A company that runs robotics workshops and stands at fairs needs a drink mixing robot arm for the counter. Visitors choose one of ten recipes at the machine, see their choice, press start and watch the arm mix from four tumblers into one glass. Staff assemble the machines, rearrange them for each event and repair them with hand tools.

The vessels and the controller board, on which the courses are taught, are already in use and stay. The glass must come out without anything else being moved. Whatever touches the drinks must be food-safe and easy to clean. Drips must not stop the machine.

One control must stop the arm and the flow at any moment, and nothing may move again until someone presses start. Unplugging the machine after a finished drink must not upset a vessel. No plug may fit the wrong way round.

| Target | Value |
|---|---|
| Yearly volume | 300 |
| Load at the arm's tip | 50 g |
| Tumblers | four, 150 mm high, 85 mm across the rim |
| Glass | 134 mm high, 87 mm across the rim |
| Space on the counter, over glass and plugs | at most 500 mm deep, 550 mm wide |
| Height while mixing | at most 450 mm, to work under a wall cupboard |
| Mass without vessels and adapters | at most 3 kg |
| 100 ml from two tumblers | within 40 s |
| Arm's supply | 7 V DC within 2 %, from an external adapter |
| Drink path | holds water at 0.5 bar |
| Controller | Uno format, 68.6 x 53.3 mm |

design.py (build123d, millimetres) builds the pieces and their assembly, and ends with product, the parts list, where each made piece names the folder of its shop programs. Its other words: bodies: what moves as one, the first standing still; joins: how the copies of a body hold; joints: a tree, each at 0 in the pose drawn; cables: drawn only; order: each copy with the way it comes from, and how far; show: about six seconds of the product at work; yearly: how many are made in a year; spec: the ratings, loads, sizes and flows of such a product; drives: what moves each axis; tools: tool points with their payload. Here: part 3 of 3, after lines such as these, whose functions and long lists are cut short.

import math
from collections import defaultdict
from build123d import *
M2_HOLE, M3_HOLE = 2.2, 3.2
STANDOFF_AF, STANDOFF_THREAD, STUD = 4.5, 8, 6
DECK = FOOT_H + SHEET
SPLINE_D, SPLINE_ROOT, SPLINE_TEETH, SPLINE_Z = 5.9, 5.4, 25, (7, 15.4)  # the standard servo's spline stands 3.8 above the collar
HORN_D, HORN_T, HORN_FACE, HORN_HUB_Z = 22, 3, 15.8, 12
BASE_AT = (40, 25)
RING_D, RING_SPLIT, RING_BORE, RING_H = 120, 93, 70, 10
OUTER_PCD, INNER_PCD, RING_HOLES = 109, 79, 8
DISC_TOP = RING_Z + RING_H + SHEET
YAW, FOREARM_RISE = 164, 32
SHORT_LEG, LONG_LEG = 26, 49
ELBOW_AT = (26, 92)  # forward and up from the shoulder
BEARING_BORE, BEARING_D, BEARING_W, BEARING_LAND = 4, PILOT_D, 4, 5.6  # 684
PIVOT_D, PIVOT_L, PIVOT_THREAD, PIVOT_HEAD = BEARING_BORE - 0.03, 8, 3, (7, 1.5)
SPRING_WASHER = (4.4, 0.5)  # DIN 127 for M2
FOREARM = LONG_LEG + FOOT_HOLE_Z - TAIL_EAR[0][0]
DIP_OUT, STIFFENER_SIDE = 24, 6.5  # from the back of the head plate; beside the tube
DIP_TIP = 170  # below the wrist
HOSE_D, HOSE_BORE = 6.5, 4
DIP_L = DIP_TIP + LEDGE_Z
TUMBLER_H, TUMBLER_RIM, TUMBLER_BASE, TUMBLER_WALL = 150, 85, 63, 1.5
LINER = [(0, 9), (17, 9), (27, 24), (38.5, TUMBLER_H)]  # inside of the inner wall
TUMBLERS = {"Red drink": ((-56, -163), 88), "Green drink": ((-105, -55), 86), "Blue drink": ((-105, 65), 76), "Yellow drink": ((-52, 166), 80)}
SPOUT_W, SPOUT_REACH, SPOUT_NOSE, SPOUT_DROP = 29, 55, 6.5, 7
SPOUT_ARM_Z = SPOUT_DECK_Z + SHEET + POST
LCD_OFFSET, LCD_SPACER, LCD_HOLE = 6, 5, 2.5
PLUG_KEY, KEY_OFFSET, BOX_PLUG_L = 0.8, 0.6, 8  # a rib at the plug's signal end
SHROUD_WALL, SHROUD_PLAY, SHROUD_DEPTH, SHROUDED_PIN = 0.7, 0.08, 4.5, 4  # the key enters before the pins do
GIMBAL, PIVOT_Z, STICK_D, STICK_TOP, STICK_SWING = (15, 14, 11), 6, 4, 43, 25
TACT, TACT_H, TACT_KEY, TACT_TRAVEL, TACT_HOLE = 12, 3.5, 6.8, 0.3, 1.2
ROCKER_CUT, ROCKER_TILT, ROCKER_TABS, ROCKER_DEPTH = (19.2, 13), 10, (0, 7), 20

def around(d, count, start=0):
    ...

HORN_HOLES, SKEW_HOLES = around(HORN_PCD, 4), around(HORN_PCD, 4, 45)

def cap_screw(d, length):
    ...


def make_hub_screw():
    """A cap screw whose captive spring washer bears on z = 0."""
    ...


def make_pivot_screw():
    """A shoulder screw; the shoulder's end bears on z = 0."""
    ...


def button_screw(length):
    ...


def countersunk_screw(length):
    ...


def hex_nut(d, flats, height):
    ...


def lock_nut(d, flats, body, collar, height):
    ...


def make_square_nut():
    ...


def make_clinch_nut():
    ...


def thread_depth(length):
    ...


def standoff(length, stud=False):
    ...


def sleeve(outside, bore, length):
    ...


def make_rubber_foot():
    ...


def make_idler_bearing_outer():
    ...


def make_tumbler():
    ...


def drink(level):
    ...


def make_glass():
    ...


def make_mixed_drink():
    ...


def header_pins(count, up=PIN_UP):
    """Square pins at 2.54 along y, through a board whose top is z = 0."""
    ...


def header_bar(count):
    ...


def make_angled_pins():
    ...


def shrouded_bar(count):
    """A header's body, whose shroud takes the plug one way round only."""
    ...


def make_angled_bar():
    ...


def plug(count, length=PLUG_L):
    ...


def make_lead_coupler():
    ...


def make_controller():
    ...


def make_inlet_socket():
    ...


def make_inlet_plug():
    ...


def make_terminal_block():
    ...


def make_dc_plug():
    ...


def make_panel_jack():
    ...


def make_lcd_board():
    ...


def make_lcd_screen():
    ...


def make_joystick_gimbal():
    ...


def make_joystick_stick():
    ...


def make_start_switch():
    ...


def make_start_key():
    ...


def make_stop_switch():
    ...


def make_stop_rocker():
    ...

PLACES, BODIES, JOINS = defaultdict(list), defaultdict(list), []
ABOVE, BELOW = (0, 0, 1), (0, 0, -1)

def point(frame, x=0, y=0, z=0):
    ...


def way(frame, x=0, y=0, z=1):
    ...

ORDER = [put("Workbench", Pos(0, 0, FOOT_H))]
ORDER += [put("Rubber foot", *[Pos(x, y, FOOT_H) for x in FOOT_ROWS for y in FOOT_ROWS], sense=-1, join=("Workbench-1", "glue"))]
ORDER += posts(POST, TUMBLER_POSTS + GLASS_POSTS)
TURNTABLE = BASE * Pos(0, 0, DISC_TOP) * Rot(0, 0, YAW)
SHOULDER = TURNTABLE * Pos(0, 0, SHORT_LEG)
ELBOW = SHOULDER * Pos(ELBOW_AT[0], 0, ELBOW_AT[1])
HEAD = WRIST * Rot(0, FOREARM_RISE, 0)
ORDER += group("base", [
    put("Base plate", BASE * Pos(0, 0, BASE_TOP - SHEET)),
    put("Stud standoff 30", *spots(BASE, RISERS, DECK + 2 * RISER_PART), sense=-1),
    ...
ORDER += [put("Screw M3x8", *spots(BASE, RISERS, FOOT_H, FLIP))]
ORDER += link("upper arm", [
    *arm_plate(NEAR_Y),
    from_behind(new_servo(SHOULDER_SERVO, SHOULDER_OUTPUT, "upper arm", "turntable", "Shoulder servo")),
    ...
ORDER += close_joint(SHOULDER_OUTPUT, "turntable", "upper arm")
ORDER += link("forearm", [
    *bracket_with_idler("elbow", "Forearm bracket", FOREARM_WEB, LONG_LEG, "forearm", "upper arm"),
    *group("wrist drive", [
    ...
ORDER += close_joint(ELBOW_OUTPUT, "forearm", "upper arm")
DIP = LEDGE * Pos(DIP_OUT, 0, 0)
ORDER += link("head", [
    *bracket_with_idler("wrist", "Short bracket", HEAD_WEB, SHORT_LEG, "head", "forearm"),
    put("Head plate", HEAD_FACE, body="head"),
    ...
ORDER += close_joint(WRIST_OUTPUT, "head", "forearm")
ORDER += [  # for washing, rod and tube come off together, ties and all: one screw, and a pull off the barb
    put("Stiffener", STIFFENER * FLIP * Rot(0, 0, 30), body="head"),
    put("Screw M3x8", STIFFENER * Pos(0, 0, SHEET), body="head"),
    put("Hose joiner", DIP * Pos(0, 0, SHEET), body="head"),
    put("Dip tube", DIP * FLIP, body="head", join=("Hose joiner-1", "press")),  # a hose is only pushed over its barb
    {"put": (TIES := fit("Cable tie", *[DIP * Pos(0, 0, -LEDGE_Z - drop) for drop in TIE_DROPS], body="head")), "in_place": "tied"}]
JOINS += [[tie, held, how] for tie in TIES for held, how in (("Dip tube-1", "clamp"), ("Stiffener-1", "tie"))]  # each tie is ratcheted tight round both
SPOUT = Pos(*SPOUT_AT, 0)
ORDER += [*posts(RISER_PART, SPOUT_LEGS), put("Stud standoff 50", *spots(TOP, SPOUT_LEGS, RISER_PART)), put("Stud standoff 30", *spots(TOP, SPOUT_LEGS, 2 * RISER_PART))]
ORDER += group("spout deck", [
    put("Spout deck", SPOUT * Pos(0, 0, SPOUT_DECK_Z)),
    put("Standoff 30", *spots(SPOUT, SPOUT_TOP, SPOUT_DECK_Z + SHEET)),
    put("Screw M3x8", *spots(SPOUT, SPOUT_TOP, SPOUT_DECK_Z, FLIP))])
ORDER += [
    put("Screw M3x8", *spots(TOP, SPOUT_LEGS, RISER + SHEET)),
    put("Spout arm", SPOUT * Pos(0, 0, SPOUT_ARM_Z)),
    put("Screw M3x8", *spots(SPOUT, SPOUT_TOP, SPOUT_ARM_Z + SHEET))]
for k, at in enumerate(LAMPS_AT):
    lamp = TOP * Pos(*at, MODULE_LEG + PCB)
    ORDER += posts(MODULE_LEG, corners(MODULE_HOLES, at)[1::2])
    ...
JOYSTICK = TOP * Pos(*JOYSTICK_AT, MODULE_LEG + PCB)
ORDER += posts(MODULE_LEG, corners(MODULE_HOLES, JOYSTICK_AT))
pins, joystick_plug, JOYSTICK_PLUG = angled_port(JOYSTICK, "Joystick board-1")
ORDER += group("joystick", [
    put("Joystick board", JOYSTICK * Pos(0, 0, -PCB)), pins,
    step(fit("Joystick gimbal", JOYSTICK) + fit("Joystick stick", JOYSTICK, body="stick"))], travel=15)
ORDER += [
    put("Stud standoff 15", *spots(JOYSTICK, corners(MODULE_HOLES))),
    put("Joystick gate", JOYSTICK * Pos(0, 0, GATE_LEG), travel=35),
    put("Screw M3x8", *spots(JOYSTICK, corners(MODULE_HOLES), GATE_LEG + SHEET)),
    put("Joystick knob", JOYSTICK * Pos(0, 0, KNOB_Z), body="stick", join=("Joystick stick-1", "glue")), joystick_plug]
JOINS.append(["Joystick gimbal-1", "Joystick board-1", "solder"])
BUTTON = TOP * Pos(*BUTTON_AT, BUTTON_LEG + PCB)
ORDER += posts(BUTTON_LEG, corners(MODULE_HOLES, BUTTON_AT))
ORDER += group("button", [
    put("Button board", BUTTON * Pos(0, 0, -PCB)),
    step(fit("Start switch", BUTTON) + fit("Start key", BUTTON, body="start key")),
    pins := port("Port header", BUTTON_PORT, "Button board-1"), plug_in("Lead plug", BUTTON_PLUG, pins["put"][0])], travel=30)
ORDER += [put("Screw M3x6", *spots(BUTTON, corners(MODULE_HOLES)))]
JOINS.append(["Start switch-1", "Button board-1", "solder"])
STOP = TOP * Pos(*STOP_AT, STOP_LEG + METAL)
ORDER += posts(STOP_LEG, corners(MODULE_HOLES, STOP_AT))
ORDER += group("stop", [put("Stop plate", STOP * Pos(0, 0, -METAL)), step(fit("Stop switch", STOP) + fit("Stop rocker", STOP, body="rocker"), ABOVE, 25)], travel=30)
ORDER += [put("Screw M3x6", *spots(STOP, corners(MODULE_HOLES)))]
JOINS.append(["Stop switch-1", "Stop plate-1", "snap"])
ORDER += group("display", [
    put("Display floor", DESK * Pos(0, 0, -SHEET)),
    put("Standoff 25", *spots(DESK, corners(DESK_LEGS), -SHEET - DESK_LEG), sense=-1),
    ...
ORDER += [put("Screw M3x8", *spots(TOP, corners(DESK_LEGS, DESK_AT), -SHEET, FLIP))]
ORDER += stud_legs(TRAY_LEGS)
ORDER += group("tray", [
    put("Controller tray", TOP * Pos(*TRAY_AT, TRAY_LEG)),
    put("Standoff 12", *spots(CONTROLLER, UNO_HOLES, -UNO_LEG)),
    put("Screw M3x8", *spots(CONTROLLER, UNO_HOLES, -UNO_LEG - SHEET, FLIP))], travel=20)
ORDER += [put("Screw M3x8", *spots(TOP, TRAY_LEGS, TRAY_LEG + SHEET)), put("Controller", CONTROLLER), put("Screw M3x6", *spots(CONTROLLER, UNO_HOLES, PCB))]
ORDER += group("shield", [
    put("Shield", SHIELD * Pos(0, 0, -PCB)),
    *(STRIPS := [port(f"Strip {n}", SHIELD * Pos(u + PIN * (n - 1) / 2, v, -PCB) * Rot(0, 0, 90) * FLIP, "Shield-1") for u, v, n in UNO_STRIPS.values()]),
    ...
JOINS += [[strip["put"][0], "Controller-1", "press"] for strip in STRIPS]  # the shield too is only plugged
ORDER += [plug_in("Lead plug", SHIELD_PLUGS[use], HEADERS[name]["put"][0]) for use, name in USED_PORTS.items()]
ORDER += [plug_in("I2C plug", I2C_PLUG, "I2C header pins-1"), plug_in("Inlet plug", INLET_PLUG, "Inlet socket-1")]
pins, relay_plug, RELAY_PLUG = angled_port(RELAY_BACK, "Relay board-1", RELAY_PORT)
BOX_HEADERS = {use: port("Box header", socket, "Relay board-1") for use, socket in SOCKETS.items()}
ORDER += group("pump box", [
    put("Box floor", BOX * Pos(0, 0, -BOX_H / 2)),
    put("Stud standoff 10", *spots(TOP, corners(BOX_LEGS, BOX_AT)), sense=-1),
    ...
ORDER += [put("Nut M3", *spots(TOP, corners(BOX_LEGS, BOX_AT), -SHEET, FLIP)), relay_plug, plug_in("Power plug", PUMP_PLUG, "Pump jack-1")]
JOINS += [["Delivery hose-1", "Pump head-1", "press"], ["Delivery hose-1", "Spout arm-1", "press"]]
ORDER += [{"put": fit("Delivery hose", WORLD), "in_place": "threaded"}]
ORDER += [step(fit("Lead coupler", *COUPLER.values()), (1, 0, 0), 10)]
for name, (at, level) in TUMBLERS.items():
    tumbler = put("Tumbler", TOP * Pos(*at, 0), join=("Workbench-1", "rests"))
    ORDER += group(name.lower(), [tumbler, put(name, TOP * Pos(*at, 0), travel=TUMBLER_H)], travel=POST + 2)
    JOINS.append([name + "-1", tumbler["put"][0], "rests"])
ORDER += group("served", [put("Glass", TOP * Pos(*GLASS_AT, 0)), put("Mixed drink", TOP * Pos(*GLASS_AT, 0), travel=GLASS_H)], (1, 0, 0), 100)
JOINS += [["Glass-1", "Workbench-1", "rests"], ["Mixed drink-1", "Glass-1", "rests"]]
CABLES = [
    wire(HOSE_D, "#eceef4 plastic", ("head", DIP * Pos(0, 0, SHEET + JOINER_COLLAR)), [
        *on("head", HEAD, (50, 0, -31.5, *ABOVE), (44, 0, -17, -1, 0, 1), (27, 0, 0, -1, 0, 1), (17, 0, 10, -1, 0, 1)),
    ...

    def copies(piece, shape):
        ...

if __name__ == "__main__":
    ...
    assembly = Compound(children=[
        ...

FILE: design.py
        *copies("Tumbler", make_tumbler()),  # Tumbler
        *copies("Glass", make_glass()),  # Glass
        *copies("Mixed drink", make_mixed_drink()),  # Mixed drink
        *copies("Controller", make_controller()),  # Controller
        *copies("Angled header bar", make_angled_bar()),  # Angled header bar
        *copies("Angled header pins", make_angled_pins()),  # Angled header pins
        *copies("Inlet socket", make_inlet_socket()),  # Inlet socket
        *copies("Terminal block", make_terminal_block()),  # Terminal block
        *copies("Joystick gimbal", make_joystick_gimbal()),  # Joystick gimbal
        *copies("Joystick stick", make_joystick_stick()),  # Joystick stick
        *copies("Start switch", make_start_switch()),  # Start switch
        *copies("Start key", make_start_key()),  # Start key
        *copies("Stop switch", make_stop_switch()),  # Stop switch
        *copies("Stop rocker", make_stop_rocker()),  # Stop rocker
        *copies("Clinch nut", make_clinch_nut()),  # Clinch nut
        *copies("Rubber foot", make_rubber_foot()),  # Rubber foot
        *copies("Display module", make_lcd_board()),  # Display module
        *copies("Display screen", make_lcd_screen()),  # Display screen
        *copies("Inlet plug", make_inlet_plug()),  # Inlet plug
        *copies("Power plug", make_dc_plug()),  # Power plug
        *copies("Pump jack", make_panel_jack()),  # Pump jack
        *copies("Port header bar", shrouded_bar(3)),  # Port header bar
        *copies("Port header pins", header_pins(3, SHROUDED_PIN)),  # Port header pins
        *copies("I2C header bar", shrouded_bar(4)),  # I2C header bar
        *copies("I2C header pins", header_pins(4, SHROUDED_PIN)),  # I2C header pins
        *copies("Box header bar", shrouded_bar(2)),  # Box header bar
        *copies("Box header pins", header_pins(2, SHROUDED_PIN)),  # Box header pins
        *copies("Strip 6 bar", header_bar(6)),  # Strip 6 bar
        *copies("Strip 6 pins", header_pins(6)),  # Strip 6 pins
        *copies("Strip 8 bar", header_bar(8)),  # Strip 8 bar
        *copies("Strip 8 pins", header_pins(8)),  # Strip 8 pins
        *copies("Strip 10 bar", header_bar(10)),  # Strip 10 bar
        *copies("Strip 10 pins", header_pins(10)),  # Strip 10 pins
        *copies("Lead plug", plug(3)),  # Lead plug
        *copies("I2C plug", plug(4)),  # I2C plug
        *copies("Box plug", plug(2, BOX_PLUG_L)),  # Box plug
        *copies("Lead coupler", make_lead_coupler()),  # Lead coupler
        *copies("Dip tube", sleeve(HOSE_D, HOSE_BORE, DIP_L)),  # Dip tube
        *copies("Idler bearing outer", make_idler_bearing_outer()),  # Idler bearing outer
        *copies("Idler bearing inner", sleeve(BEARING_LAND, BEARING_BORE, BEARING_W)),  # Idler bearing inner
        *copies("Display spacer", sleeve(4, M2_HOLE, LCD_SPACER)),  # Display spacer
        *copies("Red drink", drink(TUMBLERS["Red drink"][1])),  # Red drink
        *copies("Green drink", drink(TUMBLERS["Green drink"][1])),  # Green drink
        *copies("Blue drink", drink(TUMBLERS["Blue drink"][1])),  # Blue drink
        *copies("Yellow drink", drink(TUMBLERS["Yellow drink"][1])),  # Yellow drink
        *copies("Standoff 10", standoff(10)),  # Standoff 10
        *copies("Standoff 12", standoff(12)),  # Standoff 12
        *copies("Standoff 18", standoff(18)),  # Standoff 18
        *copies("Standoff 25", standoff(25)),  # Standoff 25
        *copies("Standoff 30", standoff(30)),  # Standoff 30
        *copies("Standoff 50", standoff(50)),  # Standoff 50
        *copies("Stud standoff 10", standoff(10, stud=True)),  # Stud standoff 10
        *copies("Stud standoff 15", standoff(15, stud=True)),  # Stud standoff 15
        *copies("Stud standoff 30", standoff(30, stud=True)),  # Stud standoff 30
        *copies("Stud standoff 50", standoff(50, stud=True)),  # Stud standoff 50
        *copies("Screw M2x5", cap_screw(2, 5)),  # Screw M2x5
        *copies("Screw M2x6", cap_screw(2, 6)),  # Screw M2x6
        *copies("Screw M2x8", cap_screw(2, 8)),  # Screw M2x8
        *copies("Screw M2x12", cap_screw(2, 12)),  # Screw M2x12
        *copies("Screw M3x6", cap_screw(3, 6)),  # Screw M3x6
        *copies("Screw M3x8", cap_screw(3, 8)),  # Screw M3x8
        *copies("Screw M3x10", cap_screw(3, 10)),  # Screw M3x10
        *copies("Screw M3x20", cap_screw(3, 20)),  # Screw M3x20
        *copies("Button screw M3x8", button_screw(8)),  # Button screw M3x8
        *copies("Countersunk screw M3x16", countersunk_screw(16)),  # Countersunk screw M3x16
        *copies("Horn screw", button_screw(6)),  # Horn screw
        *copies("Hub screw", make_hub_screw()),  # Hub screw
        *copies("Pivot screw", make_pivot_screw()),  # Pivot screw
        *copies("Lock nut M2", lock_nut(2, 4, 1.6, 3.8, 2.2)),  # Lock nut M2
        *copies("Lock nut M3", lock_nut(3, 5.5, 2.4, 5.2, 4)),  # Lock nut M3
        *copies("Square nut M2", make_square_nut()),  # Square nut M2
        *copies("Nut M3", hex_nut(3, 5.5, 2.4)),  # Nut M3
        *copies("Jack nut", hex_nut(8, 10, 2)),  # Jack nut
    ])


ANODISED_BLACK = "#1e1e22 anodised"


def made(name, material="ABS", finish="black plastic", **more):
    return {name: {"folder": name.lower().replace(" ", "_"), "material": material, "finish": finish, **more}}


def bought(name, what, material, finish, grams, **more):
    return {name: {"bought": what, "material": material, "finish": finish, "grams": grams, **more}}


def thread(d, pitch, start, end, at=(0, 0), male=False):
    return {"male": male, "d": d, "pitch": pitch, "from": [*at, start], "to": [*at, end]}


def standoff_entry(length, stud=False):
    top = thread(3, 0.5, length, length - (STUD + 1 if stud else thread_depth(length)))
    bottom = thread(3, 0.5, 0, -STUD, male=True) if stud else thread(3, 0.5, 0, thread_depth(length))
    return bought(f"{'Stud standoff' if stud else 'Standoff'} {length}", f"hexagon standoff M3 x {length}, {'male' if stud else 'female'}-female, 4.5 across flats, black aluminium",
                  "aluminium", ANODISED_BLACK, round(0.043 * length, 2), threads=[top, bottom])


ANODISED = dict(material="aluminium 5052-H32", finish=ANODISED_BLACK)
SERVO = "hobby servo standard 55 g, metal gears, 180 deg, 1.08 N m, 4.8 to 7.2 V, 2.5 A stalled"
SHOULDER_DRIVE = "hobby servo standard 60 g, digital, metal gears, 180 deg, 2 N m, 4.8 to 7.4 V, 2.6 A stalled"  # the same case and spline
RING_BEARING = "turntable ball bearing 120 x 70 x 10, aluminium rings, 300 N"
PUMP_UNIT = "diaphragm pump 6 V 3 W, three chambers, 370 motor, self-priming, 400 ml/min, food grade"
DISPLAY = "character display 16 x 2 with I2C adapter, blue, 5 V"
STICK = "joystick, 10 kOhm potentiometer, sprung to the middle, 4 mm stick"
START = "tactile switch 12 x 12, 5 high, through-hole, 2.6 N"
ROCKER = "snap-in rocker switch 21 x 15, for panels 0.8 to 2.5, 1-pole, 10 A"
HOSE = "silicone hose 6.5 x 4, food grade"
KEYED = "in a keyed shroud"
PIECES = {}

for entry in [
    *map(made, ("Workbench", "Base plate", "Ring plate", "Turntable disc", "Upper arm plate", "Wrist frame", "Head plate", "Ledge", "Spout deck", "Spout arm", "Display floor", "Display side",
                "Display face", "Joystick gate", "Joystick knob", "Controller tray", "Box side", "Box top", "Box floor", "Box front", "Box back")),
    *[made(name, **ANODISED) for name in ("Short bracket", "Forearm bracket", "Idler plate", "Stop plate")],
    made("Idler hub", "acetal (POM)"),
    *[made(name, "aluminium 6061-T6", ANODISED_BLACK) for name in ("Tie bar", "Wrist foot", "Nut bar", "Ledge block")],
    made("Stiffener", "stainless steel 304", "blackened steel"),
    *[made(name, "FR4", "black") for name in ("Shield", "Relay board", "Joystick board", "Button board", "Lamp board")],
    *[bought(name + " case", what, "pa6, glass-filled", "#2b2b2e plastic", grams) | bought(name + " output", what, "brass", "brass", 2.5, threads=[thread(3, 0.5, SPLINE_Z[1], SPLINE_Z[1] - 6)])
      for name, what, grams in (("Servo", SERVO, 52.5), ("Shoulder servo", SHOULDER_DRIVE, 57.5))],
    bought("Servo horn", "round servo horn 22 mm with a 9 mm boss, 25-tooth spline, four M2", "aluminium", ANODISED_BLACK, 3, threads=[thread(2, 0.4, HORN_FACE, HORN_FACE - HORN_T, at) for at in HORN_HOLES]),
    bought("Ring bearing outer", RING_BEARING, "aluminium", "#3c3a3e anodised", 105),
    bought("Ring bearing inner", RING_BEARING, "aluminium", "#3c3a3e anodised", 80, threads=[thread(3, 0.5, RING_H, 0, at) for at in around(INNER_PCD, RING_HOLES)]),
    {name: {"bought": "BEARING 684"} for name in ("Idler bearing outer", "Idler bearing inner")},
    bought("Pump head", PUMP_UNIT, "PP", "white plastic", 14),
    bought("Pump motor", PUMP_UNIT, "steel", "zinc steel", 50),
    bought("Hose joiner", "barbed hose joiner for 4 mm bore, food grade", "PP", "white plastic", 0.3),
    bought("Dip tube", HOSE + ", 127 long", "silicone", "#eceef4 plastic", 2.8, tube=HOSE_D),
    bought("Delivery hose", HOSE + ", 545 long", "silicone", "#eceef4 plastic", 13, tube=HOSE_D),
    bought("Cable tie", "cable tie 2.5 x 100, food-contact nylon, 80 N, cut off round tube and rod", "pa66", "black plastic", 0.2, flexible=True),
    bought("Tumbler", "double-walled tumbler 450 ml", "copolyester", "clear", 130, prop=True),
    bought("Glass", "faceted drinking glass 460 ml", "glass", "clear", 300, prop=True),
    *[bought(name, "coloured drink", "water", colour + " plastic", grams, prop=True)
      for name, colour, grams in (("Red drink", "#f03c10", 205), ("Green drink", "#0c9a30", 195), ("Blue drink", "#1c86d8", 165), ("Yellow drink", "#e8d410", 175), ("Mixed drink", "#3c3a44", 140))],
    bought("Controller", "Arduino Uno R3 compatible controller with mini USB, VIN 6 to 12 V", "epoxy board with parts", "black", 25),
    bought("Display module", DISPLAY, "epoxy board with parts", "black", 23),
    bought("Display screen", DISPLAY, "glass", "#2c5cf0 plastic", 15),
    bought("Joystick gimbal", STICK, "steel", "zinc steel", 5),
    bought("Joystick stick", STICK, "steel", "zinc steel", 4),
    bought("Start switch", START, "pa6", "zinc steel", 0.85),
    bought("Start key", START, "pom", "dark grey plastic", 0.12),
    bought("Stop switch", ROCKER, "pa66", "black plastic", 3),
    bought("Stop rocker", ROCKER, "pa66", "#e8281c plastic", 1),
    {"Pump jack": {"bought": "JACK 5.5x2.1"}},
    bought("Jack nut", "panel nut M8 x 1", "brass", "nickel", 0.6, threads=[thread(8, 1, 0, 2)]),
    bought("Inlet socket", "power DIN socket, 4 pins, keyed, two pins to a pole, for boards, 20 V 15 A", "pbt", "black plastic", 5),
    bought("Inlet plug", "power DIN plug, 4 pins, keyed, moulded on the 7 V adapter's cord", "pvc", "black plastic", 10),
    bought("Terminal block", "screw terminal block for boards, 2 poles at 5.08, 2.5 mm2, 10 A", "pa66", "black plastic", 2),
    bought("Power plug", "DC barrel plug 5.5 x 2.1, moulded on the 6 V adapter's cord", "pvc", "black plastic", 6),
    *[bought(name + part, f"pin header 1x{count}, 2.54 mm pitch, {kind}", material, finish, round(grams * count, 2))
      for name, count, kind, bar in (("Port header", 3, KEYED, 0.08), ("I2C header", 4, KEYED, 0.08), ("Box header", 2, KEYED, 0.08), ("Angled header", 3, "angled, " + KEYED, 0.08),
                                     *[(f"Strip {n}", n, "straight", 0.02) for n in (6, 8, 10)])
      for part, material, finish, grams in ((" bar", "pbt, glass-filled", "black plastic", bar), (" pins", "brass, gold flash", "gold", 0.04))],
    bought("Lead plug", "servo lead plug with a key rib, 3 poles, 3 A", "pa66", "black plastic", 0.5),
    bought("Lead coupler", "keyed servo lead plug in the socket of an extension lead, 3 poles, 3 A", "pa66", "black plastic", 1.2),
    bought("I2C plug", "crimp plug with a key rib, 4 poles, 2.54 mm pitch, 3 A", "pa66", "black plastic", 0.6),
    bought("Box plug", "short crimp plug with a key rib, 2 poles, 2.54 mm pitch, 3 A", "pa66", "black plastic", 0.2),
    bought("Display spacer", "round spacer M2 x 5, bore 2.2, outside 4, nylon", "pa66", "black plastic", 0.05),
    *[standoff_entry(length) for length in (10, 12, 18, 25, 30, 50)],
    *[standoff_entry(length, stud=True) for length in (10, 15, 30, 50)],
    {name: {"bought": "ISO4762 " + name.split()[1], "finish": "dark grey steel"} for name in PLACES if name.startswith("Screw")},
    bought("Hub screw", "socket cap screw M2 x 5 with captive spring washer and locking patch", "steel", "dark grey steel", 0.3, threads=[thread(2, 0.4, 0, SPRING_WASHER[1] - 5, male=True)]),
    bought("Pivot screw", "low-head shoulder screw 4 x 8, M3, with locking patch", "steel", "dark grey steel", 1.4, threads=[thread(3, 0.5, 0, -PIVOT_THREAD, male=True)]),
    bought("Square nut M2", "square nut DIN 562 M2", "steel", "zinc steel", 0.12, threads=[thread(2, 0.4, 0, 1.2)]),
    {"Nut M3": {"bought": "ISO4032 M3", "finish": "dark grey steel"}, "Lock nut M2": {"bought": "ISO10511 M2"}, "Lock nut M3": {"bought": "ISO10511 M3"}},
    {"Button screw M3x8": {"bought": "ISO7380 M3x8"}, "Horn screw": {"bought": "ISO7380 M3x6", "finish": "zinc steel"}, "Countersunk screw M3x16": {"bought": "ISO10642 M3x16"}},
    {"Clinch nut": {"bought": "CLINCH M3"}, "Rubber foot": {"bought": "FOOT 12x6"}},
]:
    PIECES.update(entry)


def hinge(name, on, moves, frame, axis, travel, **more):
    return {"name": name, "type": "hinge", "on": on, "moves": moves, "at": frame.position, "axis": way(frame, *axis), "range": travel, **more}


def key(name, moves, frame, travel, pair):
    return {"name": name, "type": "slide", "on": "frame", "moves": moves, "at": frame.position, "axis": BELOW, "range": [0, travel], "holds_by": pair}


def reach(drink_name, tip, lean):
    """Joint values that bring the dip tube's tip onto a tumbler's axis, so high above the workbench, the tube leaning so many degrees outward."""
    x, y = (a - b for a, b in zip(TUMBLERS[drink_name][0], BASE_AT))
    tool = Vector(SHORT_LEG + DIP_OUT, -DIP_TIP).rotate(Axis.Z, lean)
    out, up = math.hypot(x, y) - tool.X, DECK + tip - tool.Y - DISC_TOP - SHORT_LEG
    upper, span = math.hypot(*ELBOW_AT), math.hypot(out, up)
    first = math.atan2(up, out) + math.acos((upper ** 2 + span ** 2 - FOREARM ** 2) / (2 * upper * span))
    second = math.atan2(up - upper * math.sin(first), out - upper * math.cos(first))
    shoulder = math.degrees(math.atan2(ELBOW_AT[1], ELBOW_AT[0]) - first)
    forearm = FOREARM_RISE - math.degrees(second)
    return {"base": round(math.degrees(math.atan2(y, x)) % 360 - YAW, 1), "shoulder": round(shoulder, 1), "elbow": round(forearm - shoulder, 1), "wrist": round(-forearm - lean, 1)}


def moves(*timed):
    return [{"move": move, "seconds": seconds} for move, seconds in timed]


CARRY = {"shoulder": 0, "elbow": 0, "wrist": 0}  # the wet tube swings inside the arc of the lamps, never over a board
PARK_TIP = LINER[0][1] + 3
PARK_LEAN = -3.5  # centres the head plate and ledge in the tumbler's mouth


def draw_from(drink_name, swing):
    over, halfway, down = (reach(drink_name, tip, lean) for tip, lean in ((TUMBLER_H + 15, 16), (110, 8), (TUMBLERS[drink_name][1] - 24, 0)))
    return moves(({"base": over["base"]}, swing), (over, 0.25), (halfway, 0.25), (down, 0.25), (down, 0.3), (halfway, 0.25), (over, 0.25), (CARRY, 0.25))


def park():
    halfway, deep, parked = (reach("Blue drink", tip, lean) for tip, lean in ((110, 0), (60, 0), (PARK_TIP, PARK_LEAN)))
    return moves(({"base": parked["base"]}, 0.35), (halfway, 0.25), (deep, 0.25), (parked, 0.25))


SWING, ELBOW_MIDDLE = 90, 30  # each servo turns 180 degrees
product = {
    "name": "Drink mixing robot arm",
    "yearly": 300,
    "pieces": PIECES,
    "bodies": dict(BODIES),
    "joins": JOINS,
    "joints": [
        hinge("base", "frame", "turntable", TURNTABLE, (0, 0, 1), [180 - YAW - SWING, 180 - YAW + SWING]),
        hinge("shoulder", "turntable", "upper arm", SHOULDER, (0, 1, 0), [-SWING, SWING]),
        hinge("elbow", "upper arm", "forearm", ELBOW, (0, 1, 0), [ELBOW_MIDDLE - SWING, ELBOW_MIDDLE + SWING]),
        hinge("wrist", "forearm", "head", HEAD, (0, 1, 0), [-FOREARM_RISE - SWING, SWING - FOREARM_RISE]),
        # Stick and key keep no setting: a spring inside each unit brings them back; the rocker's own spring holds it past centre. holds_by names the unit
        hinge("select", "frame", "stick", JOYSTICK * Pos(0, 0, PIVOT_Z), (0, 1, 0), [-STICK_SWING, STICK_SWING], holds_by=["Joystick stick-1", "Joystick gimbal-1"]),
        hinge("stop", "frame", "rocker", STOP * Pos(0, 0, 0.5), (0, 1, 0), [0, 2 * ROCKER_TILT], holds_by=["Stop rocker-1", "Stop switch-1"]),
        key("start", "start key", BUTTON, TACT_TRAVEL, ["Start key-1", "Start switch-1"]),
    ],
    # peak is the servo's stall torque and speed its speed without load; no steady torque is known, so rated is a third of stall
    "drives": [{"joint": name, "by": [f"{servo} case-{k}", f"{servo} output-{k}"], "rated": rated, "peak": peak, "speed": speed, "brake": False} for name, servo, k, rated, peak, speed in (
        ("base", "Servo", 1, 0.35, 1.08, 430), ("shoulder", "Shoulder servo", 1, 0.65, 2, 375), ("elbow", "Servo", 2, 0.35, 1.08, 430), ("wrist", "Servo", 3, 0.35, 1.08, 430))],
    "tools": [{"on": "Dip tube-1", "at": point(DIP, 0, 0, -DIP_L), "payload_kg": 0.05}],
    "cables": CABLES,
    "order": ORDER,
    "show": [{"move": {"select": 20}, "seconds": 0.25}, {"move": {"select": 0, "start": TACT_TRAVEL}, "seconds": 0.25}, {"move": {"start": 0}, "seconds": 0.1}, {"light": True, "seconds": 0.1},
             *draw_from("Red drink", 0.45), *draw_from("Yellow drink", 0.6), *park()],
    "spec": {
        "grams": 2000,
        "volts": 7,
        "flows": [{"of": "water", "bar": 0.5, "in": point(DIP, 0, 0, 1 - DIP_L), "out": point(SPOUT, SPOUT_REACH, 0, SPOUT_ARM_Z - SPOUT_DROP + 1), "bore": 2}],
    },
}
